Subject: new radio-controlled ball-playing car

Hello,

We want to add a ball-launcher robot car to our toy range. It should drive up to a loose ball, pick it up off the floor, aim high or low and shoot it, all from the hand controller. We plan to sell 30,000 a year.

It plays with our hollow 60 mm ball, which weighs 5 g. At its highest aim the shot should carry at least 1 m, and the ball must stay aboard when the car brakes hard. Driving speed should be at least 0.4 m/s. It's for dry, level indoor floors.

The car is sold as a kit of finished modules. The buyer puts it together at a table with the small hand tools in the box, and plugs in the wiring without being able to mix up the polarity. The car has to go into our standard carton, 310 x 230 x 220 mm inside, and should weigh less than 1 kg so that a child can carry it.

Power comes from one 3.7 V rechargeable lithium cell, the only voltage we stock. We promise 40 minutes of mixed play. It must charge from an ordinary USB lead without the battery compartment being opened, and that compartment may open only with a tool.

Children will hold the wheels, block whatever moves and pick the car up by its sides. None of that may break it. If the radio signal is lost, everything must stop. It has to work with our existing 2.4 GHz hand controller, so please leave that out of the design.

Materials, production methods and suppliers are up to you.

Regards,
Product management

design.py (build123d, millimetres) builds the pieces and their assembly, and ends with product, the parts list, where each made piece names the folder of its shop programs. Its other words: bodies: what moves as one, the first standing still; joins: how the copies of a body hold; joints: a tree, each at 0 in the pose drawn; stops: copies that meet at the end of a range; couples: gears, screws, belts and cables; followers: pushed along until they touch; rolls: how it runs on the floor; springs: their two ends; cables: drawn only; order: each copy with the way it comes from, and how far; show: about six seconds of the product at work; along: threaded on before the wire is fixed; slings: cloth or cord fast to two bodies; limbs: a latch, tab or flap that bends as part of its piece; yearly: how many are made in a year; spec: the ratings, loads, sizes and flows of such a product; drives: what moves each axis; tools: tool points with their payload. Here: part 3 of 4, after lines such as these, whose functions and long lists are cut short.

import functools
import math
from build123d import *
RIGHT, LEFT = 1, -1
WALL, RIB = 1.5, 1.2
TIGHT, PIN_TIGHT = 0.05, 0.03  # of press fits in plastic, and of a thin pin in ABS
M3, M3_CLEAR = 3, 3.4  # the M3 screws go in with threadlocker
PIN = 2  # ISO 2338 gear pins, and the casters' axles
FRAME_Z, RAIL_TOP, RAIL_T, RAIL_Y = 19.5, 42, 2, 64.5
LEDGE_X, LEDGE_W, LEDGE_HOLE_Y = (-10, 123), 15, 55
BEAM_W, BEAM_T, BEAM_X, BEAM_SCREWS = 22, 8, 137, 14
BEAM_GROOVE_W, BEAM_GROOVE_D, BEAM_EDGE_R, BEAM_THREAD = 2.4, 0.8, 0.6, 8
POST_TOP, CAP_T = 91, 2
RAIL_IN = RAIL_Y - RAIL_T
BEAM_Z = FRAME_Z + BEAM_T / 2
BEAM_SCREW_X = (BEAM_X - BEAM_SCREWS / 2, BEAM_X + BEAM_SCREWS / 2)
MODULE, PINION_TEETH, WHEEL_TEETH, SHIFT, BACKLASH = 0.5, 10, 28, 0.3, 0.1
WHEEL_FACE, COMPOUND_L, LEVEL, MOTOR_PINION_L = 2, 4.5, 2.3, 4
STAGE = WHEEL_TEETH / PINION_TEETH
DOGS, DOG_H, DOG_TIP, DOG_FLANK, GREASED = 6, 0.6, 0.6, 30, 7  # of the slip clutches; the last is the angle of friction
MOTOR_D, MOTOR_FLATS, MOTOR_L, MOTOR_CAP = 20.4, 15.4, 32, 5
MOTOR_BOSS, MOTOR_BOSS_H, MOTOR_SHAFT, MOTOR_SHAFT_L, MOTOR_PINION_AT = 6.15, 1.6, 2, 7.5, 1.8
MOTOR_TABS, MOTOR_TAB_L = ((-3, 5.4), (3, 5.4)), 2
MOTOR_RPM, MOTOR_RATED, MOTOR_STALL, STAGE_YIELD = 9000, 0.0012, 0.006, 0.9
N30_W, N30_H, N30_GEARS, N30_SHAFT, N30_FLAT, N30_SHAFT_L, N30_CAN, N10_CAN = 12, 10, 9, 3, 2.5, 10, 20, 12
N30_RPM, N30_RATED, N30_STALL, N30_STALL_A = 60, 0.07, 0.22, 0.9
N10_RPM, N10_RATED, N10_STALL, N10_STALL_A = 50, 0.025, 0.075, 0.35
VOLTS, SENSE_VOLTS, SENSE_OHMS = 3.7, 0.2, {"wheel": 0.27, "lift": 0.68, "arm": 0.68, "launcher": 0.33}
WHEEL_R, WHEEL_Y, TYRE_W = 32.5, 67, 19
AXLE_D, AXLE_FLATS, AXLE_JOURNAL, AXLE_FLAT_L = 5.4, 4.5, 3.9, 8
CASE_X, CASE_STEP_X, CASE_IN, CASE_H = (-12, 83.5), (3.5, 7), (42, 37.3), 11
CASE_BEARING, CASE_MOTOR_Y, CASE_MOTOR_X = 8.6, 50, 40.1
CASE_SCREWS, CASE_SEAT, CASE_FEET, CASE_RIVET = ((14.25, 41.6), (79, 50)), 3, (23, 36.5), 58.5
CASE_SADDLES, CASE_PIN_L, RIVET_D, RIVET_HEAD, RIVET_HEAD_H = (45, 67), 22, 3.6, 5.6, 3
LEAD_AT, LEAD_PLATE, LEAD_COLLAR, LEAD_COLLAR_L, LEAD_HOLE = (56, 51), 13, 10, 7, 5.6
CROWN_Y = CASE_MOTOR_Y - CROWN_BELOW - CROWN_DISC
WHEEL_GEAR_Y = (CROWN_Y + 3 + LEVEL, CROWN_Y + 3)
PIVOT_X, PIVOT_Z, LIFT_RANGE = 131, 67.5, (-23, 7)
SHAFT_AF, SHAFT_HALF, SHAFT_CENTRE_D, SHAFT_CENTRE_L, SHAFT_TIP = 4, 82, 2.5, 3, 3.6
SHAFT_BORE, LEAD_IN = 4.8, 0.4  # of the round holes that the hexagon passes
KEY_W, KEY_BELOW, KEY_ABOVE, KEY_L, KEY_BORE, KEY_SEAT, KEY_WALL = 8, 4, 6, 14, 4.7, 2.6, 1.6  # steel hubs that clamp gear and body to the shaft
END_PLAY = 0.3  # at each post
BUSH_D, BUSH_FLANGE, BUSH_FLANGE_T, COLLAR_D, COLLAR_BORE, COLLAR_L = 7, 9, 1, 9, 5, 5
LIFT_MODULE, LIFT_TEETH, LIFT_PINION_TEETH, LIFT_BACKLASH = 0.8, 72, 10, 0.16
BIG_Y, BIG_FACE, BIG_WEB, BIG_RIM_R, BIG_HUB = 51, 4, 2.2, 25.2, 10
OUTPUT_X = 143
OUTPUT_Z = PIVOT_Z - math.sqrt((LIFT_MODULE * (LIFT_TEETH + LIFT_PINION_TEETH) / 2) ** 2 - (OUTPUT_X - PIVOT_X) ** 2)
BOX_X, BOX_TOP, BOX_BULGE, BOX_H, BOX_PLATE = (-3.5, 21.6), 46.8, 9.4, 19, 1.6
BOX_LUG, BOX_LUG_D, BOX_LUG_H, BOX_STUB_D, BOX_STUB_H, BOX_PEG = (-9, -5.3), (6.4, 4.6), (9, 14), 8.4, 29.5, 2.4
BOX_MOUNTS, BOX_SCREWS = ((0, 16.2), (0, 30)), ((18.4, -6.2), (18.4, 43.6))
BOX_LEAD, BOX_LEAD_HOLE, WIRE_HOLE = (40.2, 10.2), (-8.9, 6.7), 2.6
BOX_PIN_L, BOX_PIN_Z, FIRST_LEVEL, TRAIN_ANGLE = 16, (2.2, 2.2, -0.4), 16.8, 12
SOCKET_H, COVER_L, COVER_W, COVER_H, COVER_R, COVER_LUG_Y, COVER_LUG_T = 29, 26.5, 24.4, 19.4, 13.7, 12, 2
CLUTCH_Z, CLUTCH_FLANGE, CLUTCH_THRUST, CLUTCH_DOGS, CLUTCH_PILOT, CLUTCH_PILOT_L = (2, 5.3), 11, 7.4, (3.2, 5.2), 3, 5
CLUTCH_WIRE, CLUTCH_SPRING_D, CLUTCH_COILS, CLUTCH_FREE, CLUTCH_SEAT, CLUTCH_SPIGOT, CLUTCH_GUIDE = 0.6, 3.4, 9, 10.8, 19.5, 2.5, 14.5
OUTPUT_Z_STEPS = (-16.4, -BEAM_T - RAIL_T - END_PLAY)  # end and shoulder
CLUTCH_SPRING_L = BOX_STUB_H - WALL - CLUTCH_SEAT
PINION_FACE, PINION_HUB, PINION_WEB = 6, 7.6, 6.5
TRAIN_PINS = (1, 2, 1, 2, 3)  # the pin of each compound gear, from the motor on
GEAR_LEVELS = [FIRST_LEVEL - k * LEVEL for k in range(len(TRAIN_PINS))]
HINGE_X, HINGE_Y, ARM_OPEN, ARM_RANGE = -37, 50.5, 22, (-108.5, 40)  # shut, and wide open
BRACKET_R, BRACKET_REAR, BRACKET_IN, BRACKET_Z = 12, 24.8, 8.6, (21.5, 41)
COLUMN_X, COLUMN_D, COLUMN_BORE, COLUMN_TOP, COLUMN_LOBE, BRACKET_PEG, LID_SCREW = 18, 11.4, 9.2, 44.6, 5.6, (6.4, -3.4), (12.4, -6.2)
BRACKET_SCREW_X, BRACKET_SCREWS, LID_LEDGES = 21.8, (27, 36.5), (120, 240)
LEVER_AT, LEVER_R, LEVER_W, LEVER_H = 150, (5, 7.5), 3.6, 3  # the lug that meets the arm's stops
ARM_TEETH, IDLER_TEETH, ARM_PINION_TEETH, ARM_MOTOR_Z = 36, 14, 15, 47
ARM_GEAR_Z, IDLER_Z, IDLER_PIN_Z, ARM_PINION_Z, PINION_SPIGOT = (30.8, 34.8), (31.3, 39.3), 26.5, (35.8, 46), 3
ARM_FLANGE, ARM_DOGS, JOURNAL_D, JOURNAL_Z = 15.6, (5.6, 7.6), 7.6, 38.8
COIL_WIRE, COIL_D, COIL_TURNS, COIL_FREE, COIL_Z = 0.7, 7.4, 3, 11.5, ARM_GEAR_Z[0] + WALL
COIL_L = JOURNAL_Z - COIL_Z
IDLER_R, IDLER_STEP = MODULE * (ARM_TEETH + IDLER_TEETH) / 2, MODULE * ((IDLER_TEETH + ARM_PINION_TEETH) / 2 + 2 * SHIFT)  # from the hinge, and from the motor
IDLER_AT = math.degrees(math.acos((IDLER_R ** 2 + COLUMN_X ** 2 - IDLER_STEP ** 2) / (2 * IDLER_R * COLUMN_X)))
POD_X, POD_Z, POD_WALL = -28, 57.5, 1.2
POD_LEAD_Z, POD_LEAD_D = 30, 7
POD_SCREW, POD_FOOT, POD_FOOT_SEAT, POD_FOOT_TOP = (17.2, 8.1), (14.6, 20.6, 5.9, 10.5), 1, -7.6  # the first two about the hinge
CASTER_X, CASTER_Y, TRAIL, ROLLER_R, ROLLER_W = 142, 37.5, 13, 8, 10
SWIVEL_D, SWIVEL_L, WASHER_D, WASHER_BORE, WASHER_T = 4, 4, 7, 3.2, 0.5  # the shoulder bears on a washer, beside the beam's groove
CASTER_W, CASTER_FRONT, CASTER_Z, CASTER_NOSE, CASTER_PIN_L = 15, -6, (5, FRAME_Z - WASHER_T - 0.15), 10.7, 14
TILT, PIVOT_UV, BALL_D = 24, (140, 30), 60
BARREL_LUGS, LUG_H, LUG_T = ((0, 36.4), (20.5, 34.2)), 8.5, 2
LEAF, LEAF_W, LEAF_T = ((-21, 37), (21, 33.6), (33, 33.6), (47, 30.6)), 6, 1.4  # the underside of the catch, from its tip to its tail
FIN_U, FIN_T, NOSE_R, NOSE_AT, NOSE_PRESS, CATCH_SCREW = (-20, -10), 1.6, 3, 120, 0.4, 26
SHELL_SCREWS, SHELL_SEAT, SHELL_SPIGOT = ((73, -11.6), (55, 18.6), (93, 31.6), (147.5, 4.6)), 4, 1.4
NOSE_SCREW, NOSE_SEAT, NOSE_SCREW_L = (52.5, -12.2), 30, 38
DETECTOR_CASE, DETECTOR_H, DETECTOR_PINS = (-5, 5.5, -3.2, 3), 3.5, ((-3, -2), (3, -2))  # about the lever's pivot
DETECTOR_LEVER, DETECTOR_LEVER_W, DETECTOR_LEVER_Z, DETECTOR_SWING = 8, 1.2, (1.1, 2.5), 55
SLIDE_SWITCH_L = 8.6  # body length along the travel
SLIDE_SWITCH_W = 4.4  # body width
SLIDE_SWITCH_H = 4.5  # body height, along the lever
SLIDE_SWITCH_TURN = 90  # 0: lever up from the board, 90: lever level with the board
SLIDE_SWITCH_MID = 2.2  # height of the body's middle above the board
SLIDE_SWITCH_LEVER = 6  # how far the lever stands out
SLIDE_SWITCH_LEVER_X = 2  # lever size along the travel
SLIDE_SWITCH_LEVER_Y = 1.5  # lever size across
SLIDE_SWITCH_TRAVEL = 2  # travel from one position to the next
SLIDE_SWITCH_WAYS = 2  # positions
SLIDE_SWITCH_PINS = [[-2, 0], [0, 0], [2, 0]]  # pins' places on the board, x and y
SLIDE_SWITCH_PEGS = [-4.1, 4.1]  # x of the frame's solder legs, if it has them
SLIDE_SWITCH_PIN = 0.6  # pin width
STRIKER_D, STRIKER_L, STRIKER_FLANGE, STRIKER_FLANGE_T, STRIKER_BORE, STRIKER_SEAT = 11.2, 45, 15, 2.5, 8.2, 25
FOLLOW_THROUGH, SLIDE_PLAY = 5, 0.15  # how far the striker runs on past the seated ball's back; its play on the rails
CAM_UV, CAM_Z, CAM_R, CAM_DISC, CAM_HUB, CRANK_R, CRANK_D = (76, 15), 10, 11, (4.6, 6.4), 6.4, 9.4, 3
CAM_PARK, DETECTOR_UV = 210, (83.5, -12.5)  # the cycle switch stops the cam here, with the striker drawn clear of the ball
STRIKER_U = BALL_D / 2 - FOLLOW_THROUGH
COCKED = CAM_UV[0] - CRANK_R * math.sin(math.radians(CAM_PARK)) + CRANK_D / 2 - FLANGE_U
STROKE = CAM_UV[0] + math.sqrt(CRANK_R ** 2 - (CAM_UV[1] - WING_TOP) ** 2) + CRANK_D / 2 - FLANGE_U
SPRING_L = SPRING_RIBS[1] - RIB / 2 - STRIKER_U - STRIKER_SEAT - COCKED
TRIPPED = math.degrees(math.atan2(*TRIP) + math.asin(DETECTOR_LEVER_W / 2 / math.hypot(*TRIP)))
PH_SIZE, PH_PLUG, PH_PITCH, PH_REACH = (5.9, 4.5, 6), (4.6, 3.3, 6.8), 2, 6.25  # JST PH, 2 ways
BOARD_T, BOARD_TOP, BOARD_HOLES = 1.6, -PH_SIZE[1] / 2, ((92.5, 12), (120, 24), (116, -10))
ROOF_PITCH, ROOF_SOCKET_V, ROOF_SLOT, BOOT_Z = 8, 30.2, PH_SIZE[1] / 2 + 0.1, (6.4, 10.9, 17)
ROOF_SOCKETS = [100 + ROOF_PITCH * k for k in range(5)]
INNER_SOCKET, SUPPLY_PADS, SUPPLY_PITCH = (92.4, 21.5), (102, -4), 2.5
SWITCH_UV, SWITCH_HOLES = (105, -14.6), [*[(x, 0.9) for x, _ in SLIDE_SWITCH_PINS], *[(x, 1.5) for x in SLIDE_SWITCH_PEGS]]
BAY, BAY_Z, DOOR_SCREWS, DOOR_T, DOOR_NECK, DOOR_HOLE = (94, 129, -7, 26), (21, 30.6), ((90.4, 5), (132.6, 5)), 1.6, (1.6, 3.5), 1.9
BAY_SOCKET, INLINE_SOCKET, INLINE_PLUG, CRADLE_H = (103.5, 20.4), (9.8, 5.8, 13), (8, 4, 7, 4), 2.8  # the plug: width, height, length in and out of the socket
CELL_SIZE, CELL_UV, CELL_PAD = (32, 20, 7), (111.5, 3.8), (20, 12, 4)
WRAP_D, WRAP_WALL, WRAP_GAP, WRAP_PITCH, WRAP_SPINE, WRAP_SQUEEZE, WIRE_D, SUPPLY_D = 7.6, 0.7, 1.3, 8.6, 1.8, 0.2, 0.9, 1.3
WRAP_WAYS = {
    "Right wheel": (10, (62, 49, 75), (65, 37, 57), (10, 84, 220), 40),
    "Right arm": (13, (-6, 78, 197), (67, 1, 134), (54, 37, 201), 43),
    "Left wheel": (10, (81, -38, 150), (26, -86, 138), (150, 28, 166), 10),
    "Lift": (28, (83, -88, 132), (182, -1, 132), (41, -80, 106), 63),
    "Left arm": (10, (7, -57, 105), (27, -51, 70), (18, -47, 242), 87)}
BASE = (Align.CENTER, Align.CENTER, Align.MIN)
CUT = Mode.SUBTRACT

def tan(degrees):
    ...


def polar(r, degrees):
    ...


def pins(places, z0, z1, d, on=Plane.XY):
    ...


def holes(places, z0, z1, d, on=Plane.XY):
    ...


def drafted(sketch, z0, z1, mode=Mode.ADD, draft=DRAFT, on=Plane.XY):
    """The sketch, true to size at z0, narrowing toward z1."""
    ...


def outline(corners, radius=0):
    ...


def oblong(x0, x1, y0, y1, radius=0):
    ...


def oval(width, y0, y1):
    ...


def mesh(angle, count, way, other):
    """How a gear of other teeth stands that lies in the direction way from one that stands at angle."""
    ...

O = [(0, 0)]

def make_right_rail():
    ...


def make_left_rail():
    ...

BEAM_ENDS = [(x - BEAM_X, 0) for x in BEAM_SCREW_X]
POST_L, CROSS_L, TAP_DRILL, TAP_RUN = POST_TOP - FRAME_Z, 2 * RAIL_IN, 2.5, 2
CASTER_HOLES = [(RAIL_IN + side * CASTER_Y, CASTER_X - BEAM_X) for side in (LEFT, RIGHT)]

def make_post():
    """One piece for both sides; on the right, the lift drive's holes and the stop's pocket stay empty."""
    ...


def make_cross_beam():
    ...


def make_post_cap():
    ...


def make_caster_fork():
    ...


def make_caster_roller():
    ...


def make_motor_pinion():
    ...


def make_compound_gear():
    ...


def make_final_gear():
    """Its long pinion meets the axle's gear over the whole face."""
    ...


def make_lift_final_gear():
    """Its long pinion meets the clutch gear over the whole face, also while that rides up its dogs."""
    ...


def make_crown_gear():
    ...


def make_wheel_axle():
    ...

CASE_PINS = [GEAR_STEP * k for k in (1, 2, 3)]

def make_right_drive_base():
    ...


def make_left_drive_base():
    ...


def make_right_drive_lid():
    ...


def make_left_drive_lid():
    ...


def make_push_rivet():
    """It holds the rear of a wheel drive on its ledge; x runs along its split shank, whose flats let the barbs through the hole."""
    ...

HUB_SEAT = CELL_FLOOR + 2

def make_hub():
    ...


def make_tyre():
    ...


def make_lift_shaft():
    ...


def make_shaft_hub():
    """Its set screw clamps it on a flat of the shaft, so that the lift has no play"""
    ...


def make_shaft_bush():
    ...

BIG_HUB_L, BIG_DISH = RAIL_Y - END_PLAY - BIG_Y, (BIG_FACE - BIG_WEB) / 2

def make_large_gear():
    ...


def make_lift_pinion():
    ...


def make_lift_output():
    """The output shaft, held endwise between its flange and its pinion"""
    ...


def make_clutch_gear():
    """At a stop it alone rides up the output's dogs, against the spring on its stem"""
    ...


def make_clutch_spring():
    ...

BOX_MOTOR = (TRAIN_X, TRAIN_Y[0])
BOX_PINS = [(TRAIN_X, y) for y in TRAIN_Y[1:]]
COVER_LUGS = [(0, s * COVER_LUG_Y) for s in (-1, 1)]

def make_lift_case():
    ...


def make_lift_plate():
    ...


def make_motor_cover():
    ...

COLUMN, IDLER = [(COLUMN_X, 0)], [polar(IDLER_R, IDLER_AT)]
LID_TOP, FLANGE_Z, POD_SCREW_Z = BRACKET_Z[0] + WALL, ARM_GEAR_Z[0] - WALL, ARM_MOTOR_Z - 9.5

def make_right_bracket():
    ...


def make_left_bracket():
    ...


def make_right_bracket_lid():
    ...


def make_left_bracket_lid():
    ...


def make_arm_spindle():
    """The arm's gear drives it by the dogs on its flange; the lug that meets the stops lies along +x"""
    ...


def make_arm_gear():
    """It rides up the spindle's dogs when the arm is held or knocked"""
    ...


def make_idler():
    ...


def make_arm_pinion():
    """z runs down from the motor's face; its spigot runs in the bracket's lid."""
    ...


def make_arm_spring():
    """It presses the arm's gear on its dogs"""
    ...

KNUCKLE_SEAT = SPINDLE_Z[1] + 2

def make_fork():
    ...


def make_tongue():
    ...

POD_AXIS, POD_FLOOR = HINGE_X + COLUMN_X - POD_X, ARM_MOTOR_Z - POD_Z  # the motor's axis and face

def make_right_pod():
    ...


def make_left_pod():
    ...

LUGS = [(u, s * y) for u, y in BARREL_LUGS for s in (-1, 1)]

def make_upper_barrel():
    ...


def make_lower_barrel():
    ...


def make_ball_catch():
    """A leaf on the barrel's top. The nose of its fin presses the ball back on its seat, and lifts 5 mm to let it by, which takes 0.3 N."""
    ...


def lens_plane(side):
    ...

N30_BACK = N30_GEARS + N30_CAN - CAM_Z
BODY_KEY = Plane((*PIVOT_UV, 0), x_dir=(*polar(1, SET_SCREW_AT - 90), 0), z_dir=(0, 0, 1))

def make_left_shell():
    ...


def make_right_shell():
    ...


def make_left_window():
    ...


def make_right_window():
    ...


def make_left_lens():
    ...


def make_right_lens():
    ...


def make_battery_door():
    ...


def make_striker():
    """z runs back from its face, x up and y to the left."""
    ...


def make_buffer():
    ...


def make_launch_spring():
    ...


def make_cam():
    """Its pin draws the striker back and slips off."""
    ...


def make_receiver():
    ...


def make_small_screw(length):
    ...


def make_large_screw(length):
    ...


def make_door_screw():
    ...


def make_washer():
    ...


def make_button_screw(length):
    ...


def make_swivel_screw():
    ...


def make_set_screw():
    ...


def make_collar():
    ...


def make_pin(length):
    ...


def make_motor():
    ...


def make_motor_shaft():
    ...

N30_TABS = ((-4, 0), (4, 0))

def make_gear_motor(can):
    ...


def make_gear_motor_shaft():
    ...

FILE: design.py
def make_cycle_switch():
    x0, x1, y0, y1 = DETECTOR_CASE
    with BuildPart() as part:
        drafted(oblong(*DETECTOR_CASE, 0.4), 0, DETECTOR_H, draft=0)
        drafted(oblong(-1.4, x1 - 0.5, -1.4, y1 + 1), DETECTOR_LEVER_Z[0] - 0.1, DETECTOR_LEVER_Z[1] + 0.1, CUT, 0)
        pins(O, 0, DETECTOR_H, 0.8)
        pins(DETECTOR_PINS, 0, -3, 0.6)
    return part.part


def make_cycle_lever():
    with BuildPart() as part:
        drafted(oval(DETECTOR_LEVER_W, 0, DETECTOR_LEVER), *DETECTOR_LEVER_Z, draft=0)
        pins(O, *DETECTOR_LEVER_Z, 2.2)
        holes(O, *DETECTOR_LEVER_Z, 0.9)
    return part.part


def make_slide_switch_body():
    run = SLIDE_SWITCH_TRAVEL * (SLIDE_SWITCH_WAYS - 1)
    with BuildPart() as body:
        with Locations(Location((0, 0, SLIDE_SWITCH_MID), (SLIDE_SWITCH_TURN, 0, 0))):
            Box(SLIDE_SWITCH_L - 0.4, SLIDE_SWITCH_W - 0.4, SLIDE_SWITCH_H)  # base
            with Locations((0, 0, 0.4)):
                Box(SLIDE_SWITCH_L, SLIDE_SWITCH_W, SLIDE_SWITCH_H - 0.8)  # steel frame folded round it
            with Locations((0, 0, SLIDE_SWITCH_H / 2)):
                Box(SLIDE_SWITCH_LEVER_X + run + 0.2, SLIDE_SWITCH_LEVER_Y + 0.2, 2, mode=Mode.SUBTRACT)
        with Locations(*[(x, y, -1.2) for x, y in SLIDE_SWITCH_PINS]):
            Box(SLIDE_SWITCH_PIN, 0.4, 4)
        for x in SLIDE_SWITCH_PEGS:
            with Locations((x, 0, -1)):
                Box(0.3, 1.1, 4)
    return body.part


def make_slide_switch_lever():
    with BuildPart() as lever:
        with Locations(Location((-SLIDE_SWITCH_TRAVEL * (SLIDE_SWITCH_WAYS - 1) / 2, 0, SLIDE_SWITCH_MID), (SLIDE_SWITCH_TURN, 0, 0))):
            with Locations((0, 0, SLIDE_SWITCH_H / 2 - 0.95)):
                Box(SLIDE_SWITCH_LEVER_X, SLIDE_SWITCH_LEVER_Y, SLIDE_SWITCH_LEVER + 0.95, align=(Align.CENTER, Align.CENTER, Align.MIN))
    return lever.part


PH_FLOOR = 1.6


def plug_outline(play=0):
    with BuildSketch() as sketch:
        Rectangle(PH_PLUG[0] + play, PH_PLUG[1] - 0.6 + play)
        with Locations((0, 0.9)):
            Rectangle(1.2 + play, 1.5 + play)  # key
    return sketch.sketch


def make_socket():
    with BuildPart() as part:
        Box(*PH_SIZE, align=BASE)
        drafted(plug_outline(-0.04), PH_FLOOR, PH_SIZE[2], CUT, 0)
    return part.part


def make_plug():
    with BuildPart() as part:
        drafted(plug_outline(), PH_FLOOR, PH_FLOOR + PH_PLUG[2], draft=0)
        drafted(oblong(-PH_SIZE[0] / 2, PH_SIZE[0] / 2, -PH_PLUG[1] / 2, PH_PLUG[1] / 2), PH_FLOOR + PH_PLUG[2] - 1, PH_FLOOR + PH_PLUG[2], draft=0)
    return part.part


def make_lead_plug():
    """Its moulded boot stands in the roof's slot and takes the lead's pull; the wrap is pushed over the boot's spigot."""
    foot, shoulder, top = BOOT_Z
    with BuildPart() as part:
        drafted(plug_outline(), PH_FLOOR, foot, draft=0)
        drafted(oblong(0.2 - ROOF_PITCH / 2, ROOF_PITCH / 2 - 0.2, -PH_SIZE[1] / 2, PH_SIZE[1] / 2, 0.5), foot, shoulder, draft=0)
        pins(O, shoulder, top, WRAP_D - 2 * WRAP_WALL + 2 * TIGHT)
        chamfer(part.faces().sort_by(Axis.Z)[-1].edges(), LEAD_IN)
    return part.part


def inline_outline(play=0):
    wide, high = INLINE_PLUG[:2]
    return outline([(-wide / 2 - play, -high / 2 - play), (wide / 2 + play, -high / 2 - play), (wide / 2 + play, high / 2 - 1), (wide / 2 - 1, high / 2 + play), (1 - wide / 2, high / 2 + play), (-wide / 2 - play, high / 2 - 1)])


def make_bay_socket():
    long = INLINE_SOCKET[2]
    with BuildPart() as part:
        Box(*INLINE_SOCKET, align=BASE)
        drafted(inline_outline(-0.02), long - INLINE_PLUG[2], long, CUT, 0)
    return part.part


def make_cell_plug():
    (wide, high, long), (inside, outside) = INLINE_SOCKET, INLINE_PLUG[2:]
    with BuildPart() as part:
        drafted(inline_outline(), long - inside, long + outside, draft=0)
        drafted(oblong(-wide / 2, wide / 2, 0.5 - high / 2, high / 2 - 0.5), long + outside - 1, long + outside, draft=0)
    return part.part


def make_cell():
    with BuildPart() as part:
        Box(*CELL_SIZE, align=BASE)
        fillet(part.edges().filter_by(Axis.X), 1.5)
    return part.part


def make_cell_pad():
    """As the door squeezes it, by a third"""
    with BuildPart() as part:
        Box(*CELL_PAD[:2], BAY_Z[1] - BAY_Z[0] - CELL_SIZE[2] + 0.2, align=BASE)
    return part.part


def make_ball():
    with BuildPart() as part:
        Sphere(BALL_D / 2)
    return part.part


@functools.cache
def wrap_way(name):
    """A wrap's middle line: straight out of its collar, then an arch, and straight onto its plug."""
    side = RIGHT if name.startswith("Right") else LEFT
    if name == "Lift":
        start, way, straight = Vector(OUTPUT_X + BOX_X[0] - RIB, -RAIL_Y - BEAM_T - BOX_LEAD[1], OUTPUT_Z + BOX_LEAD[0]), Vector(-1, 0, 0), WRAP_PITCH
    elif name.endswith("wheel"):
        start, way, straight = Vector(LEAD_AT[0], side * LEAD_AT[1], WHEEL_R + CASE_H + RIB), Vector(0, 0, 1), WRAP_PITCH
    else:
        start, way, straight = Vector(POD_X + POD_LEAD_Z, side * HINGE_Y, POD_Z + 4.5), Vector(0, 0, 1), 2 * WRAP_PITCH
    ahead, *points, behind = WRAP_WAYS[name]
    plug_at = ROOF_PLUGS[list(WRAP_WAYS).index(name)]
    last, end, boot = [(plug_at * Pos(0, 0, BOOT_Z[1] + h)).position for h in (WRAP_PITCH + behind, WRAP_PITCH, 0)]
    with BuildLine() as line:
        Line(start, start + way * straight)
        Bezier(start + way * straight, start + way * (straight + ahead), *points, last, end)
        Line(end, boot)
    return line.wire()


def wrap_stations(name, step):
    """Place and direction at even steps along a wrap, from end to end."""
    way = wrap_way(name)
    count = round(way.length / step)
    return [(way @ (k / count), way % (k / count)) for k in range(count + 1)]


def make_wrap(name):
    stations = wrap_stations(name, WRAP_PITCH)
    centre = sum((p for p, _ in stations), Vector()) / len(stations)
    rings = []
    for (p, s), (q, t) in zip(stations, stations[1:]):
        with BuildPart() as ring:
            with Locations(Plane((p + q) / 2, z_dir=q - p if rings else s)):
                Cylinder(WRAP_D / 2, 2 * WRAP_PITCH)
                Cylinder(WRAP_D / 2 - WRAP_WALL, 2 * WRAP_PITCH, mode=CUT)
            split(bisect_by=Plane(p + s * WRAP_GAP / 2 * bool(rings), z_dir=s))
            split(bisect_by=Plane(q - t * WRAP_GAP / 2, z_dir=-t))
        rings.append(ring.part)
    with BuildPart() as part:
        add(rings)
        with Locations(*[Plane(p, (centre - p - t * (centre - p).dot(t)).normalized(), t) * Pos(WRAP_D / 2 - WRAP_WALL + 0.1, 0, 0.3) for p, t in stations[1:-1]]):
            Box(WRAP_WALL, WRAP_SPINE, WRAP_GAP + 1.2)
    return part.part


# ---- Places

X, Y, Z = Vector(1, 0, 0), Vector(0, 1, 0), Vector(0, 0, 1)
SIDES = (LEFT, RIGHT)
NAMED = {LEFT: "left", RIGHT: "right"}


def place(origin, way=Z, across=None, turn=0):
    return Plane(origin, across or (Y if abs(way.X) > 0.9 else X), way).location * Rot(0, 0, turn)


def outboard(side, x, y, z, turn=0):
    return place((x, side * y, z), Y * side, turn=turn)


def point(frame, *xyz):
    return [round(v, 3) for v in (frame * Pos(*xyz)).position]


def heading(frame, *xyz):
    return [round(v, 4) for v in (frame * Pos(*xyz)).position - frame.position]


AXLE = Pos(0, 0, WHEEL_R)
BODY = Pos(PIVOT_X, 0, PIVOT_Z) * Rot(0, TILT, 0) * Rot(90, 0, 0) * Pos(-PIVOT_UV[0], -PIVOT_UV[1], 0)
UPPER, LOWER = BODY * Rot(-90, 0, 0), BODY * Rot(90, 0, 0)
STRIKER = BODY * place((STRIKER_U + COCKED, 0, 0), X)
CAM = BODY * Pos(*CAM_UV, CAM_Z)
DETECTOR = BODY * Pos(*DETECTOR_UV, BOARD_TOP)
SWITCH = BODY * Pos(*SWITCH_UV, BOARD_TOP)
ROOF_PLUGS = [BODY * place((u, ROOF_SOCKET_V + PH_REACH - PH_SIZE[2], BOARD_TOP + PH_SIZE[1] / 2), Y) for u in ROOF_SOCKETS]
INNER_PLUG = BODY * Pos(*INNER_SOCKET, BOARD_TOP) * Rot(0, 0, 90)

BAY_PLUG = BODY * place((*BAY_SOCKET, -BAY_Z[0] - INLINE_SOCKET[1] / 2), X)
BOX = outboard(LEFT, OUTPUT_X, RAIL_Y + BEAM_T, OUTPUT_Z)
LIFT_MOTOR = BOX * Pos(*BOX_MOTOR, BOX_H) * Rot(0, 180, 0)
COVER = BOX * Pos(*BOX_MOTOR, SOCKET_H)
DRIVE_MOTOR = {s: place((CASE_MOTOR_X, s * CASE_MOTOR_Y, WHEEL_R), -X, -Y) for s in SIDES}
HINGE = {s: Pos(HINGE_X, s * HINGE_Y, 0) for s in SIDES}
ARM = {s: HINGE[s] * Rot(0, 0, -s * ARM_OPEN) * place((0, 0, 0), Y, -X) for s in SIDES}
POD = {s: place((POD_X, s * HINGE_Y, POD_Z), X) for s in SIDES}
ARM_MOTOR = {s: HINGE[s] * place((COLUMN_X, 0, ARM_MOTOR_Z), -Z) for s in SIDES}
IDLER_AXIS = {s: HINGE[s] * Pos(*polar(IDLER_R, s * IDLER_AT), 0) for s in SIDES}
CASTER = {s: Pos(CASTER_X, s * CASTER_Y, 0) for s in SIDES}
COLLAR_Y = RAIL_Y + BEAM_T + END_PLAY + BUSH_FLANGE_T + COLLAR_L / 2
COLLARS = [place((PIVOT_X, s * COLLAR_Y, PIVOT_Z), Y, -X) for s in SIDES]
KEYS = [outboard(LEFT, PIVOT_X, BIG_Y + BIG_DISH - KEY_L / 2, PIVOT_Z), BODY * BODY_KEY.location]

# How the gears stand, so that each tooth meets a gap
WHEEL_TURNS = [0]  # crown, compound gear, final gear, axle
for _ in range(3):
    WHEEL_TURNS.append(mesh(WHEEL_TURNS[-1], PINION_TEETH, 180, WHEEL_TEETH))
CROWN_PINION_TURN = 180 / PINION_TEETH
TO_PINION = math.degrees(math.atan2(OUTPUT_Z - PIVOT_Z, OUTPUT_X - PIVOT_X))
OUTPUT_TURN = mesh(0, LIFT_TEETH, TO_PINION, LIFT_PINION_TEETH)
LIFT_TURNS = [mesh(OUTPUT_TURN, WHEEL_TEETH, TRAIN_ANGLE, PINION_TEETH)]  # motor pinion, four compound gears and final gear
for last, pin in zip(TRAIN_PINS[::-1], [*TRAIN_PINS[-2::-1], 0]):
    LIFT_TURNS.insert(0, mesh(LIFT_TURNS[0], WHEEL_TEETH, 90 if pin < last else 270, PINION_TEETH))
LIFT_PLACES = [BOX * Pos(*BOX_PINS[pin - 1], z) * Rot(0, 0, turn) * Rot(180, 0, 0) for pin, z, turn in zip(TRAIN_PINS, GEAR_LEVELS, LIFT_TURNS[1:])]
TO_IDLER = math.degrees(math.atan2(-IDLER[0][1], COLUMN_X - IDLER[0][0]))
IDLER_TURN = mesh(LEVER_AT, ARM_TEETH, IDLER_AT, IDLER_TEETH)
ARM_PINION_TURN = mesh(IDLER_TURN, IDLER_TEETH, TO_IDLER, ARM_PINION_TEETH)

if __name__ == "__main__":
    post, cap, bush, collar, set_screw = make_post(), make_post_cap(), make_shaft_bush(), make_collar(), make_set_screw()
    motor, motor_shaft, motor_pinion, compound, crown, axle = make_motor(), make_motor_shaft(), make_motor_pinion(), make_compound_gear(), make_crown_gear(), make_wheel_axle()
    hub, tyre, rivet, caster, roller, swivel = make_hub(), make_tyre(), make_push_rivet(), make_caster_fork(), make_caster_roller(), make_swivel_screw()
    spindle, coil, arm_gear, idler, arm_pinion, arm_motor = make_arm_spindle(), make_arm_spring(), make_arm_gear(), make_idler(), make_arm_pinion(), make_gear_motor(N10_CAN)
    final, key, washer, gear_shaft, socket, lead_plug, door_screw = make_final_gear(), make_shaft_hub(), make_washer(), make_gear_motor_shaft(), make_socket(), make_lead_plug(), make_door_screw()
    drive_pin, lift_pin, caster_pin = make_pin(CASE_PIN_L), make_pin(BOX_PIN_L), make_pin(CASTER_PIN_L)
    short, long, foot, mount = make_small_screw(6.5), make_small_screw(9.5), make_large_screw(9.5), make_large_screw(19)
    cap_screw, frame_screw = make_button_screw(8), make_button_screw(16)
    assembly = Compound(children=[
        outboard(RIGHT, BEAM_X, -RAIL_IN, BEAM_Z) * make_cross_beam(),  # Cross beam-1
        Pos(0, 0, 0) * make_left_rail(),  # Left rail-1
        Pos(0, 0, 0) * make_right_rail(),  # Right rail-1
        *[Pos(BEAM_X, s * (RAIL_Y + BEAM_T / 2), FRAME_Z) * post for s in SIDES],  # Post
        *[Pos(BEAM_X, s * (RAIL_Y + BEAM_T / 2), POST_TOP) * cap for s in SIDES],  # Post cap
        *[Pos(x, s * (RAIL_Y + BEAM_T / 2), POST_TOP + CAP_T) * cap_screw for s in SIDES for x in BEAM_SCREW_X],  # Cap screw
        *[outboard(s, x, RAIL_Y + BEAM_T, BEAM_Z) * frame_screw for s in SIDES for x in BEAM_SCREW_X],  # Frame screw
        *[CASTER[s] * caster for s in SIDES],  # Caster fork
        *[CASTER[s] * place((TRAIL, 0, ROLLER_R), Y) * roller for s in SIDES],  # Caster roller
        *[CASTER[s] * place((TRAIL, -CASTER_PIN_L / 2, ROLLER_R), Y) * caster_pin for s in SIDES],  # Caster pin
        *[CASTER[s] * Pos(0, 0, FRAME_Z - WASHER_T) * washer for s in SIDES],  # Swivel washer
        *[CASTER[s] * place((0, 0, FRAME_Z - WASHER_T), -Z) * swivel for s in SIDES],  # Swivel screw
        AXLE * make_left_drive_base(),  # Left drive base-1
        AXLE * make_right_drive_base(),  # Right drive base-1
        AXLE * make_left_drive_lid(),  # Left drive lid-1
        AXLE * make_right_drive_lid(),  # Right drive lid-1
        *[DRIVE_MOTOR[s] * motor for s in SIDES],  # Motor
        LIFT_MOTOR * motor,  # Motor-3
        *[DRIVE_MOTOR[s] * motor_shaft for s in SIDES],  # Motor shaft
        LIFT_MOTOR * motor_shaft,  # Motor shaft-3
        *[DRIVE_MOTOR[s] * Pos(0, 0, MOTOR_PINION_AT) * Rot(0, 0, CROWN_PINION_TURN) * motor_pinion for s in SIDES],  # Motor pinion
        BOX * Pos(*BOX_MOTOR, BOX_H - MOTOR_PINION_AT - MOTOR_PINION_L) * Rot(0, 0, LIFT_TURNS[0]) * motor_pinion,  # Motor pinion-3
        *[outboard(s, CASE_PINS[2], CROWN_Y, WHEEL_R) * crown for s in SIDES],  # Crown gear
        *[outboard(s, CASE_PINS[0], WHEEL_GEAR_Y[0], WHEEL_R, WHEEL_TURNS[2]) * final for s in SIDES],  # Final gear
        *[outboard(s, CASE_PINS[1], WHEEL_GEAR_Y[1], WHEEL_R, WHEEL_TURNS[1]) * compound for s in SIDES],  # Compound gear
        *[where * compound for where in LIFT_PLACES[:-1]],  # Compound gear
        LIFT_PLACES[-1] * make_lift_final_gear(),  # Lift final gear-1
        *[outboard(s, x, (CASE_IN[1] + RAIL_IN - CASE_PIN_L) / 2, WHEEL_R) * drive_pin for s in SIDES for x in CASE_PINS],  # Drive pin
        *[outboard(s, 0, 0, WHEEL_R, WHEEL_TURNS[3]) * axle for s in SIDES],  # Wheel axle
        *[outboard(s, 0, WHEEL_Y, WHEEL_R, WHEEL_TURNS[3]) * hub for s in SIDES],  # Hub
        *[outboard(s, 0, WHEEL_Y, WHEEL_R, WHEEL_TURNS[3]) * tyre for s in SIDES],  # Tyre
        *[outboard(s, 0, WHEEL_Y + HUB_SEAT, WHEEL_R) * long for s in SIDES],  # Wheel screw
        *[AXLE * Pos(x, s * y, CASE_SEAT) * long for s in SIDES for x, y in CASE_SCREWS],  # Drive screw
        *[place((x, s * LEDGE_HOLE_Y, FRAME_Z), -Z) * foot for s in SIDES for x in CASE_FEET],  # Foot screw
        *[Pos(CASE_RIVET, s * LEDGE_HOLE_Y, FRAME_Z) * Rot(0, -90, 0) * rivet for s in SIDES],  # Push rivet
        HINGE[LEFT] * make_left_bracket(),  # Left bracket-1
        HINGE[RIGHT] * make_right_bracket(),  # Right bracket-1
        HINGE[LEFT] * make_left_bracket_lid(),  # Left bracket lid-1
        HINGE[RIGHT] * make_right_bracket_lid(),  # Right bracket lid-1
        *[HINGE[s] * Rot(0, 0, s * LEVER_AT) * spindle for s in SIDES],  # Arm spindle
        *[HINGE[s] * Rot(0, 0, s * LEVER_AT) * arm_gear for s in SIDES],  # Arm gear
        *[HINGE[s] * Pos(0, 0, COIL_Z) * coil for s in SIDES],  # Arm spring
        *[IDLER_AXIS[s] * Rot(0, 0, s * IDLER_TURN) * idler for s in SIDES],  # Idler
        *[IDLER_AXIS[s] * Pos(0, 0, IDLER_PIN_Z) * lift_pin for s in SIDES],  # Idler pin
        *[ARM_MOTOR[s] * arm_motor for s in SIDES],  # Arm motor
        *[ARM_MOTOR[s] * Rot(0, 0, -s * ARM_PINION_TURN) * gear_shaft for s in SIDES],  # Arm motor shaft
        *[ARM_MOTOR[s] * Rot(0, 0, -s * ARM_PINION_TURN) * arm_pinion for s in SIDES],  # Arm pinion
        ARM[LEFT] * make_tongue(),  # Tongue-1
        ARM[RIGHT] * make_fork(),  # Fork-1
        *[HINGE[s] * Pos(0, 0, KNUCKLE_SEAT) * long for s in SIDES],  # Arm screw
        *[outboard(s, HINGE_X + BRACKET_SCREW_X, RAIL_Y, z) * long for s in SIDES for z in BRACKET_SCREWS],  # Bracket screw
        *[HINGE[s] * place((LID_SCREW[0], s * LID_SCREW[1], BRACKET_Z[0]), -Z) * long for s in SIDES],  # Lid screw
        POD[LEFT] * make_left_pod(),  # Left pod-1
        POD[RIGHT] * make_right_pod(),  # Right pod-1
        *[HINGE[s] * place((POD_SCREW[0], s * POD_SCREW[1], POD_SCREW_Z), -Z) * long for s in SIDES],  # Pod screw
        BOX * make_lift_plate(),  # Lift plate-1
        BOX * make_lift_case(),  # Lift case-1
        COVER * make_motor_cover(),  # Motor cover-1
        *[BOX * Pos(*xy, z) * lift_pin for xy, z in zip(BOX_PINS, BOX_PIN_Z)],  # Lift pin
        BOX * Rot(0, 0, OUTPUT_TURN) * make_lift_output(),  # Lift output-1
        BOX * Rot(0, 0, OUTPUT_TURN) * make_clutch_gear(),  # Clutch gear-1
        BOX * Pos(0, 0, CLUTCH_SEAT) * make_clutch_spring(),  # Clutch spring-1
        BOX * Rot(0, 0, OUTPUT_TURN) * make_lift_pinion(),  # Lift pinion-1
        BOX * place((0, 0, OUTPUT_Z_STEPS[0] - PINION_WEB), -Z) * make_small_screw(13),  # Pinion screw-1
        *[BOX * place((*xy, 0), -Z) * long for xy in BOX_SCREWS],  # Plate screw
        *[COVER * Pos(*xy, COVER_LUG_T) * long for xy in COVER_LUGS],  # Cover screw
        *[BOX * place((*xy, -BEAM_T), -Z) * mount for xy in BOX_MOUNTS],  # Mount screw
        place((PIVOT_X, 0, PIVOT_Z), Y) * make_lift_shaft(),  # Lift shaft-1
        outboard(LEFT, PIVOT_X, BIG_Y, PIVOT_Z) * make_large_gear(),  # Large gear-1
        *[outboard(s, PIVOT_X, RAIL_Y + BEAM_T + END_PLAY, PIVOT_Z) * bush for s in SIDES],  # Shaft bush
        *[where * collar for where in COLLARS],  # Collar
        *[where * key for where in KEYS],  # Shaft hub
        *[where * place((0, SHAFT_AF / 2 + 3, 0), Y) * set_screw for where in COLLARS + KEYS],  # Set screw
        BODY * make_left_shell(),  # Left shell-1
        BODY * make_right_shell(),  # Right shell-1
        BODY * make_left_window(),  # Left window-1
        BODY * make_right_window(),  # Right window-1
        BODY * lens_plane(LEFT).location * make_left_lens(),  # Left lens-1
        BODY * lens_plane(RIGHT).location * make_right_lens(),  # Right lens-1
        *[BODY * place((*uv, -SHELL_SEAT), -Z) * long for uv in SHELL_SCREWS],  # Shell screw
        BODY * Pos(*NOSE_SCREW, NOSE_SEAT) * make_large_screw(NOSE_SCREW_L),  # Nose screw-1
        UPPER * make_upper_barrel(),  # Upper barrel-1
        LOWER * make_lower_barrel(),  # Lower barrel-1
        *[LOWER * Pos(*xy, LUG_T) * short for xy in LUGS],  # Barrel screw
        UPPER * make_ball_catch(),  # Ball catch-1
        UPPER * Pos(CATCH_SCREW, 0, LEAF[1][1] + LEAF_T) * short,  # Catch screw-1
        STRIKER * make_striker(),  # Striker-1
        STRIKER * place((0, 0, STRIKER_L), -Z) * make_buffer(),  # Buffer-1
        STRIKER * Pos(0, 0, STRIKER_SEAT) * make_launch_spring(),  # Launch spring-1
        CAM * make_gear_motor(N30_CAN),  # Launcher motor-1
        CAM * Rot(0, 0, CAM_PARK) * gear_shaft,  # Launcher shaft-1
        CAM * Rot(0, 0, CAM_PARK) * make_cam(),  # Cam-1
        DETECTOR * make_cycle_switch(),  # Cycle switch-1
        DETECTOR * Rot(0, 0, -TRIPPED) * make_cycle_lever(),  # Cycle lever-1
        BODY * Pos(0, 0, BOARD_TOP - BOARD_T) * make_receiver(),  # Receiver-1
        *[BODY * Pos(*uv, BOARD_TOP) * short for uv in BOARD_HOLES],  # Board screw
        SWITCH * make_slide_switch_body(),  # Power switch-1
        SWITCH * make_slide_switch_lever(),  # Switch lever-1
        *[where * socket for where in ROOF_PLUGS],  # Roof socket
        *[where * lead_plug for where in ROOF_PLUGS],  # Lead plug
        INNER_PLUG * socket,  # Inner socket-1
        INNER_PLUG * make_plug(),  # Plug-1
        BAY_PLUG * make_bay_socket(),  # Bay socket-1
        BAY_PLUG * make_cell_plug(),  # Cell plug-1
        BODY * place((*CELL_UV, -BAY_Z[0]), -Z) * make_cell(),  # Cell-1
        BODY * Pos(0, 0, -BAY_Z[1]) * make_battery_door(),  # Battery door-1
        BODY * Pos(*CELL_UV, -BAY_Z[1]) * make_cell_pad(),  # Cell pad-1
        *[BODY * place((*uv, -BAY_Z[1] - DOOR_T), -Z) * door_screw for uv in DOOR_SCREWS],  # Door screw
        Pos(0, 0, 0) * make_wrap("Right wheel"),  # Right wheel wrap-1
        Pos(0, 0, 0) * make_wrap("Right arm"),  # Right arm wrap-1
        Pos(0, 0, 0) * make_wrap("Left wheel"),  # Left wheel wrap-1
        Pos(0, 0, 0) * make_wrap("Lift"),  # Lift wrap-1
        Pos(0, 0, 0) * make_wrap("Left arm"),  # Left arm wrap-1
        BODY * make_ball(),  # Ball-1
    ])


# ---- The product

def copies(name, *numbers):
    return [f"{name}-{n}" for n in numbers or (1,)]


def made(name, material, finish, **more):
    return {name: {"folder": name.lower().replace(" ", "_"), "material": material, "finish": finish, **more}}


def bought(names, what, **more):
    return {name: {"bought": what, **more} for name in names.split(", ")}


def put(names, way=None, travel=40, frame=Pos(0, 0, 0), **more):
    step = {"put": [n if n[0] == "@" or n[-1].isdigit() else n + "-1" for n in ([names] if isinstance(names, str) else names)], **more}
    return step | {"from": heading(frame, *way), "travel": travel} if way else step


def hinge(name, on, frame, way=Z, **more):
    return {"name": name, "type": "hinge", "on": on, "moves": name, "at": point(frame, 0, 0, 0), "axis": heading(frame, *way), **more}


def slide(name, on, frame, way, reach, **more):
    return hinge(name, on, frame, way, range=reach, **more) | {"type": "slide"}


def geared(follows, drive, ratio, *between):
    return {"follows": follows, "drive": drive, "ratio": ratio, "between": list(between)}


def wire(points, colour, d=WIRE_D):
    return {"d": d, "finish": colour + " pvc", "through": [[body, [round(v, 2) for v in p], [round(v, 3) for v in t.normalized()]] for body, p, t in points]}


def pair(start, middle, end, across):
    """A red and a black wire, side by side along the middle points; start and end give each its own."""
    shift = lambda p, t, k: p + (across - t * across.dot(t)).normalized() * (k - 0.5) * (WIRE_D + 0.2)
    return [wire([*start[k], *[(body, shift(p, t, k), t) for body, p, t in middle], *end[k]], colour) for k, colour in enumerate(("red", "black"))]


def via(body, frame, xyz, way):
    return body, Vector(point(frame, *xyz)), Vector(heading(frame, *way))


def into(plug_at, k, top):
    """A wire's end, in way k of a plug of that height."""
    return [via("body", plug_at, ((k - 0.5) * PH_PITCH, 0, top), -Z)]


def lead(name, start, across):
    """From a motor through its wrap to its plug on the roof; the arch's last rings tilt with the body."""
    stations = wrap_stations(name, WRAP_PITCH)[1:-2]
    middle = [("frame" if k < len(stations) - 1 else "body", p, t) for k, (p, t) in enumerate(stations)]
    plug_at = ROOF_PLUGS[list(WRAP_WAYS).index(name)]
    return pair(start, middle, [into(plug_at, k, BOOT_Z[2]) for k in (0, 1)], across)


def wheel_lead(side):
    frame, (lx, ly), back = AXLE, LEAD_AT, CASE_MOTOR_X + MOTOR_L + MOTOR_TAB_L
    over = MOTOR_FLATS / 2 + 0.9
    start = [[via("frame", frame, (back - 1, side * CASE_MOTOR_Y + y, z + 0.2), Z), via("frame", frame, (back - 4.2, side * CASE_MOTOR_Y + y * 0.8, over), -X),
              via("frame", frame, (lx + 3.4, side * ly + y * 0.2, over), -X), via("frame", frame, (lx, side * ly + y * 0.2, over + 3.4), Z)] for y, z in MOTOR_TABS]
    return lead(NAMED[side].title() + " wheel", start, Y)


def arm_lead(side):
    over = POD_FLOOR + N30_GEARS + N10_CAN + 0.8
    start = [[via("frame", POD[side], (s * 0.9, over, POD_AXIS + z), (s, 0, 1)), via("frame", POD[side], (s * 1.6, over, POD_AXIS + z + 2.5), Z), via("frame", POD[side], (s * 1.2, 7, POD_AXIS + 11), (0, -1, 0.4)),
              via("frame", POD[side], (s * 0.6, 1, POD_LEAD_Z - 4), Z), via("frame", POD[side], (s * 0.6, 4.5, POD_LEAD_Z), Y)] for s, (z, _) in zip((-1, 1), N30_TABS)]
    return lead(NAMED[side].title() + " arm", start, Y)


def lift_lead():
    mx, my = BOX_MOTOR
    back, (hx, hy), (ly, lz) = BOX_H + MOTOR_L, BOX_LEAD_HOLE, BOX_LEAD
    start = []
    for k, (x, y) in enumerate(MOTOR_TABS):
        cx, cy = mx + hx + (k - 0.5) * 0.66, my + hy + (k - 0.5) * 0.88
        start.append([via("frame", BOX, (mx + x - 0.9, my + y, back + 1.6), (-1, 0, 0.3)), via("frame", BOX, (cx + 3, cy - 0.4, back + 2.6), -X), via("frame", BOX, (cx, cy, back - 0.5), -Z),
                      via("frame", BOX, (cx, cy, BOX_H - 4), -Z), via("frame", BOX, (BOX_X[0], ly + (k - 0.5) * 1.1, lz), -X)])
    return lead("Lift", start, Vector(-0.7, 0.5, 0.5))


def body_leads():
    (cu, cv), (iu, iv), top = CAM_UV, INNER_SOCKET, PH_FLOOR + PH_PLUG[2]
    motor = [[via("body", BODY, (cu + x + 0.2, cv + (k - 0.5) * 1.2, -N30_BACK - 1), X), via("body", BODY, (cu + 8, cv + (k - 0.5) * 1.2, -N30_BACK - 0.6), (1, 0, 0.3)),
              via("body", BODY, (cu + 10.8, cv + (k - 0.5) * 1.2, -14), Z), via("body", BODY, (cu + 10.8, iv - 2 + (k - 0.5) * PH_PITCH, 5), (0, 0.2, 1)),
              via("body", BODY, (iu - 2.8, iv - 0.6 + (k - 0.5) * PH_PITCH, BOARD_TOP + top + 3), X)] for k, (x, _) in enumerate(N30_TABS)]
    wires = pair(motor, [], [into(INNER_PLUG, k, top) for k in (0, 1)], Z)
    (bu, bv), (su, sv), mid = BAY_SOCKET, SUPPLY_PADS, -BAY_Z[0] - INLINE_SOCKET[1] / 2
    end, edge = CELL_UV[0] + CELL_SIZE[0] / 2, CELL_UV[1] + CELL_SIZE[1] / 2
    for k, colour, d in ((-1, "black", SUPPLY_D), (0, "white", WIRE_D), (1, "red", SUPPLY_D)):  # minus, thermistor and plus
        way = k * SUPPLY_PITCH
        wires += [wire([via("body", BODY, (end - 2.6 + k * 1.5, edge, mid), Y), via("body", BAY_PLUG, (way, 0, INLINE_SOCKET[2] + INLINE_PLUG[3]), -Z)], colour, d),
                  wire([via("body", BAY_PLUG, (way, 0, 0), -Z), via("body", BODY, (bu - 5, bv + way, 2 - BAY_Z[0]), Z), via("body", BODY, (su - 1.5 + way, (bv + sv) / 2, -12 + k), -Y),
                        via("body", BODY, (su + way, sv, BOARD_TOP - BOARD_T), Z)], colour, d)]
    return wires


BLUE, GREY, BLACK, WHITE = "#1f7db5 plastic", "#a9a8b0 plastic", "#1a181c plastic", "white plastic"
POM = "acetal (POM)"
MOTOR_NAME = "brushed DC motor FK-180, 3.7 V, 9000 rpm, knurled shaft, with 100 nF across its tabs"
N30_NAME = f"micro metal gear motor N30, 3.7 V, {N30_RPM} rpm"
N10_NAME = f"micro metal gear motor N10, 3.7 V, {N10_RPM} rpm"  # the N30's short sister, which stands upright in a pod
DETECTOR_NAME = f"detector switch 10.5 x 6.2 x {DETECTOR_H}, 50 mA 12 V, PCB, side lever {DETECTOR_LEVER}, on from 12 to {DETECTOR_SWING} degrees"
SWITCH_NAME = "slide switch SPDT, 8.6 x 4.4, 2 mm travel, lever 6, right angle"
END_THREADS = lambda z, way: [{"male": False, "d": M3, "pitch": 0.5, "from": [x, 0, z], "to": [x, 0, z + way * BEAM_THREAD]} for x, _ in BEAM_ENDS]
CASTER_THREADS = [{"male": False, "d": M3, "pitch": 0.5, "from": [x, -BEAM_T / 2, z], "to": [x, BEAM_T / 2, z]} for z, x in CASTER_HOLES]

pieces = {
    **made("Left rail", "mild steel S235", "#1f7db5 paint"), **made("Right rail", "mild steel S235", "#1f7db5 paint"),
    **made("Post", "aluminium 6063-T6", "#1f7db5 anodised aluminium", threads=END_THREADS(POST_L, -1)),
    **made("Cross beam", "aluminium 6063-T6", "#1f7db5 anodised aluminium", threads=END_THREADS(0, 1) + END_THREADS(CROSS_L, -1) + CASTER_THREADS),
    **made("Post cap", "aluminium 5052-H32", "aluminium"), **made("Lift shaft", "free-cutting steel 11SMnPb30", "nickel"),
    **made("Shaft hub", "free-cutting steel 11SMnPb30", "blackened steel", threads=[{"male": False, "d": M3, "pitch": 0.5, "from": [0, KEY_BORE / 2 - 0.5, 0], "to": [0, KEY_ABOVE, 0]}]),
    **made("Arm spring", "spring steel", "steel"), **made("Launch spring", "spring steel", "steel"), **made("Clutch spring", "spring steel", "steel"),
    **made("Tyre", "TPE", "black rubber"), **made("Buffer", "TPE", "black rubber"), **made("Ball catch", POM, "#17669c plastic", flexible=True),
    **made("Receiver", "FR4", "green"),
    **{k: v for n in ("Left window", "Right window") for k, v in made(n, "ABS", "#0e0c10 plastic").items()},
    **{k: v for n in ("Left lens", "Right lens") for k, v in made(n, "ABS", "#c9cc3c plastic").items()},
    **{k: v for n in ("Left shell", "Right shell", "Upper barrel", "Lower barrel", "Battery door", "Left pod", "Right pod") for k, v in made(n, "ABS", BLUE).items()},
    **{k: v for n in ("Left drive base", "Right drive base", "Left drive lid", "Right drive lid", "Lift plate", "Lift case", "Motor cover", "Left bracket", "Right bracket", "Left bracket lid", "Right bracket lid",
                      "Fork", "Tongue", "Caster fork") for k, v in made(n, "ABS", GREY).items()},
    **{k: v for n in ("Motor pinion", "Compound gear", "Final gear", "Lift final gear", "Crown gear", "Wheel axle", "Lift output", "Clutch gear", "Arm pinion", "Idler", "Arm gear", "Striker") for k, v in made(n, POM, WHITE).items()},
    **{k: v for n in ("Large gear", "Shaft bush") for k, v in made(n, POM, BLACK).items()},
    **{k: v for n in ("Arm spindle", "Caster roller") for k, v in made(n, POM, GREY).items()},
    **made("Push rivet", POM, BLUE), **made("Hub", "ABS", BLACK), **made("Lift pinion", "PA6", BLACK), **made("Cam", "PA6", WHITE),
    **bought("Cap screw", "ISO7380 M3x8", material="steel", finish="nickel"), **bought("Frame screw", "ISO7380 M3x16", material="steel", finish="nickel"), **bought("Set screw", "ISO4026 M3x3"),
    **bought("Wheel screw, Drive screw, Arm screw, Bracket screw, Lid screw, Pod screw, Plate screw, Cover screw, Shell screw", "TAPPING 2.2x9.5", material="steel", finish="nickel"),
    **bought("Barrel screw, Board screw, Catch screw", "TAPPING 2.2x6.5"), **bought("Pinion screw", "TAPPING 2.2x13"), **bought("Swivel washer", "ISO7089 M3"),
    **bought("Door screw", "captive tapping screw ST2.2 x 9.5, necked to {} for {}".format(*DOOR_NECK), material="steel", finish="nickel", grams=0.35,
             threads=[{"male": True, "d": 2.2, "pitch": -0.8, "from": [0, 0, -DOOR_NECK[1]], "to": [0, 0, -9.5]}]),
    **bought("Foot screw", "TAPPING 2.9x9.5"), **bought("Mount screw", "TAPPING 2.9x19"), **bought("Nose screw", f"TAPPING 2.9x{NOSE_SCREW_L}"),
    **bought("Drive pin", f"ISO2338 2x{CASE_PIN_L}"), **bought("Lift pin, Idler pin", f"ISO2338 2x{BOX_PIN_L}"),
    **bought("Caster pin", f"axle pin {PIN} x {CASTER_PIN_L}, one end knurled", material="steel", finish="nickel", grams=0.34),
    **bought("Swivel screw", f"shoulder screw {SWIVEL_D} x {SWIVEL_L}, M3, 12.9, with locking patch", material="alloy steel 12.9", finish="nickel", grams=1.6, threads=[{"male": True, "d": M3, "pitch": 0.5, "from": [0, 0, -1.5], "to": [0, 0, -7]}]),
    **bought("Collar", "set collar 5 x 9 x 5, M3", material="steel", finish="blackened steel", grams=1.6, threads=[{"male": False, "d": M3, "pitch": 0.5, "from": [0, COLLAR_BORE / 2 - 0.5, 0], "to": [0, COLLAR_D / 2, 0]}]),
    **bought("Motor", MOTOR_NAME, material="steel", finish="zinc steel", grams=31), **bought("Motor shaft", MOTOR_NAME, material="steel", finish="steel", grams=1),
    **bought("Launcher motor", N30_NAME, material="steel", finish="zinc steel", grams=11), **bought("Launcher shaft", N30_NAME, material="steel", finish="steel", grams=1),
    **bought("Arm motor", N10_NAME, material="steel", finish="zinc steel", grams=7), **bought("Arm motor shaft", N10_NAME, material="steel", finish="steel", grams=1),
    **bought("Cycle switch", DETECTOR_NAME, material="pbt", finish="black plastic", grams=0.3), **bought("Cycle lever", DETECTOR_NAME, material="pom", finish=WHITE, grams=0.02),
    **bought("Power switch", SWITCH_NAME, material="zinc steel", finish="zinc steel", grams=0.37), **bought("Switch lever", SWITCH_NAME, material="pom", finish="black plastic", grams=0.04),
    **bought("Roof socket", "JST PH header S2B-PH-K, 2 ways, side entry, 2 A", material="PA6", finish=WHITE, grams=0.15),
    **bought("Inner socket", "JST PH header B2B-PH-K, 2 ways, top entry, 2 A", material="PA6", finish=WHITE, grams=0.15),
    **bought("Plug", "JST PH plug PHR-2, 2 ways, 2 A", material="PA6", finish=WHITE, grams=0.1),
    **bought("Lead plug", "PH plug, 2 ways, 2 A, with moulded strain relief", material="PA6", finish="#d2ced8 plastic", grams=0.45),
    **bought("Bay socket", f"in-line socket on a pigtail, 3 ways, {SUPPLY_PITCH} mm pitch, 3 A", material="PA6", finish=WHITE, grams=0.6),
    **bought("Cell plug", f"in-line plug, 3 ways, {SUPPLY_PITCH} mm pitch, 3 A", material="PA6", finish=WHITE, grams=0.4),
    **bought("Cell", "lithium polymer pouch cell 702030, 3.7 V, 350 mAh, 20 C, with protection board and thermistor", material="foil pouch, lithium polymer", finish="silver foil", grams=9),
    **bought("Cell pad", "self-adhesive foam pad {} x {} x {}".format(*CELL_PAD), material="EVA foam", finish="black foam", grams=0.05),
    **{k: v for n in WRAP_WAYS for k, v in bought(n + " wrap", f"spiral cable wrap {WRAP_D} mm, cut to length", material="PP", finish="#d2ced8 plastic", flexible=True).items()},
    **bought("Ball", f"hollow play ball {BALL_D} mm", material="ABS", finish="#f39a1c plastic", grams=5, prop=True)}


def slip(wire_d, outer, coils, squeeze, radii, count, thrust=0):
    """N m that a clutch passes as its dogs begin to ride up, and as they skip. The sliding gear rubs on its teeth and in its bore; thrust is the radius where the spring's load rubs."""
    rate, mu = 81500 * wire_d ** 4 / (8 * (outer - wire_d) ** 3 * coils), tan(GREASED)
    lift = 2 / (sum(radii) * tan(DOG_FLANK + GREASED)) - 2 * mu / (MODULE * count / 2 * math.cos(math.radians(20)))
    return [rate * (squeeze + rise) * (1 / lift - mu * thrust) / 1000 for rise in (0, DOG_H)]


LIFT_GEARS = copies("Compound gear", 3, 4, 5, 6) + copies("Lift final gear")
LIFT_RATIO = LIFT_TEETH / LIFT_PINION_TEETH * STAGE ** (len(LIFT_GEARS) + 1)
WHEEL_RATIO, ARM_RATIO = STAGE ** 4, ARM_TEETH / ARM_PINION_TEETH

AMPS = {name: SENSE_VOLTS / ohms for name, ohms in SENSE_OHMS.items()}
WHEEL_PEAK = min(MOTOR_STALL, AMPS["wheel"] * VOLTS / (MOTOR_RPM * math.pi / 30)) * WHEEL_RATIO * STAGE_YIELD ** 4  # 25 MPa at the roots of the axle's teeth
# the clutches set these; the motors could give more
LIFT_RATED, LIFT_PEAK = [round(t * LIFT_TEETH / LIFT_PINION_TEETH, 2) for t in slip(CLUTCH_WIRE, CLUTCH_SPRING_D, CLUTCH_COILS, CLUTCH_FREE - CLUTCH_SPRING_L, CLUTCH_DOGS, WHEEL_TEETH, (CLUTCH_THRUST + AXLE_D) / 4)]
ARM_PEAK = min(slip(COIL_WIRE, COIL_D, COIL_TURNS, COIL_FREE - COIL_L, ARM_DOGS, ARM_TEETH)[1], N10_STALL * AMPS["arm"] / N10_STALL_A * ARM_RATIO * STAGE_YIELD ** 2)
PIVOT, FLIGHT, CATCH_LIFT = Pos(PIVOT_X, 0, PIVOT_Z), 95, 8  # degrees that the passing ball bends the catch
STRUCK = {"catch": CATCH_LIFT, "ball": FOLLOW_THROUGH + 0.2}

bodies = {
    "frame": ["Cross beam-1"],
    "body": [*[n + "-1" for n in ("Lift shaft", "Large gear", "Left shell", "Right shell", "Nose screw", "Left window", "Right window", "Left lens", "Right lens", "Upper barrel", "Lower barrel", "Ball catch", "Catch screw",
                                  "Launch spring", "Launcher motor", "Cycle switch", "Receiver", "Power switch", "Inner socket", "Plug", "Bay socket", "Cell plug", "Cell", "Cell pad", "Battery door")],
             *[c for n, count in (("Shaft bush", 2), ("Collar", 2), ("Shaft hub", 2), ("Set screw", 4), ("Shell screw", 4), ("Barrel screw", 4), ("Board screw", 3), ("Roof socket", 5), ("Lead plug", 5), ("Door screw", 2))
               for c in copies(n, *range(1, count + 1))]],
    "lift output": ["Lift output-1", "Clutch gear-1", "Lift pinion-1", "Pinion screw-1"], "lift rotor": ["Motor shaft-3", "Motor pinion-3"],
    **{f"lift gear {k}": [name] for k, name in enumerate(LIFT_GEARS, 1)},
    "cam": ["Cam-1", "Launcher shaft-1"], "striker": ["Striker-1", "Buffer-1"], "cycle": ["Cycle lever-1"], "power": ["Switch lever-1"], "ball": ["Ball-1"]}
joints = [
    hinge("lift", "frame", PIVOT, Y, range=list(LIFT_RANGE)) | {"moves": "body"},
    hinge("lift output", "frame", BOX, -Z), hinge("lift rotor", "frame", LIFT_MOTOR),
    *[hinge(f"lift gear {k}", "frame", BOX * Pos(*BOX_PINS[pin - 1], z), -Z) for k, (pin, z) in enumerate(zip(TRAIN_PINS, GEAR_LEVELS), 1)],
    hinge("cam", "body", CAM, after=STRUCK), slide("striker", "body", STRIKER, Z, [-COCKED, STROKE + 0.5 - COCKED], after=STRUCK),
    hinge("cycle", "body", DETECTOR, -Z, range=[-TRIPPED, DETECTOR_SWING - TRIPPED]), slide("power", "body", SWITCH, X, [0, SLIDE_SWITCH_TRAVEL]),
    slide("ball", "body", BODY, -X, [0, FLIGHT], comes_out=True, after={"catch": CATCH_LIFT})]
chain = [("lift output", "Clutch gear-1"), *[(f"lift gear {k}", LIFT_GEARS[k - 1]) for k in (5, 4, 3, 2, 1)], ("lift rotor", "Motor pinion-3")]
couples = [geared("lift output", "lift", -LIFT_TEETH / LIFT_PINION_TEETH, "Lift pinion-1", "Large gear-1"), *[geared(b, a, -STAGE, q, p) for (a, p), (b, q) in zip(chain, chain[1:])]]
ROOF = copies("Roof socket", 1, 2, 3, 4, 5)
joins = [["Motor pinion-3", "Motor shaft-3", "press"], ["Buffer-1", "Striker-1", "press"], ["Cell pad-1", "Battery door-1", "glue"], ["Lift wrap-1", "Lift case-1", "press"],
         ["Shaft hub-1", "Large gear-1", "press"], ["Shaft hub-2", "Right shell-1", "press"], ["Shaft hub-2", "Left shell-1", "press"],
         ["Bay socket-1", "Right shell-1", "press"], ["Cell plug-1", "Bay socket-1", "press"], ["Plug-1", "Inner socket-1", "press"],
         *[[part, "Receiver-1", "solder"] for part in ["Power switch-1", "Cycle switch-1", "Inner socket-1", *ROOF]], *[[f"Lead plug-{k}", part, "press"] for k, part in enumerate(ROOF, 1)]]
stops = [{"joint": "striker", "at": -COCKED, "between": ["Buffer-1", "Right shell-1"]}, *[{"joint": "lift", "at": end, "between": ["Large gear-1", "Post-1"]} for end in LIFT_RANGE]]
springs = [{"copy": "Launch spring-1", "from": ["striker", point(STRIKER, 0, 0, STRIKER_SEAT)], "to": ["body", point(STRIKER, 0, 0, STRIKER_SEAT + SPRING_L)]},
           {"copy": "Clutch spring-1", "from": ["lift output", point(BOX, 0, 0, CLUTCH_SEAT)], "to": ["frame", point(BOX, 0, 0, BOX_STUB_H - WALL)]}]
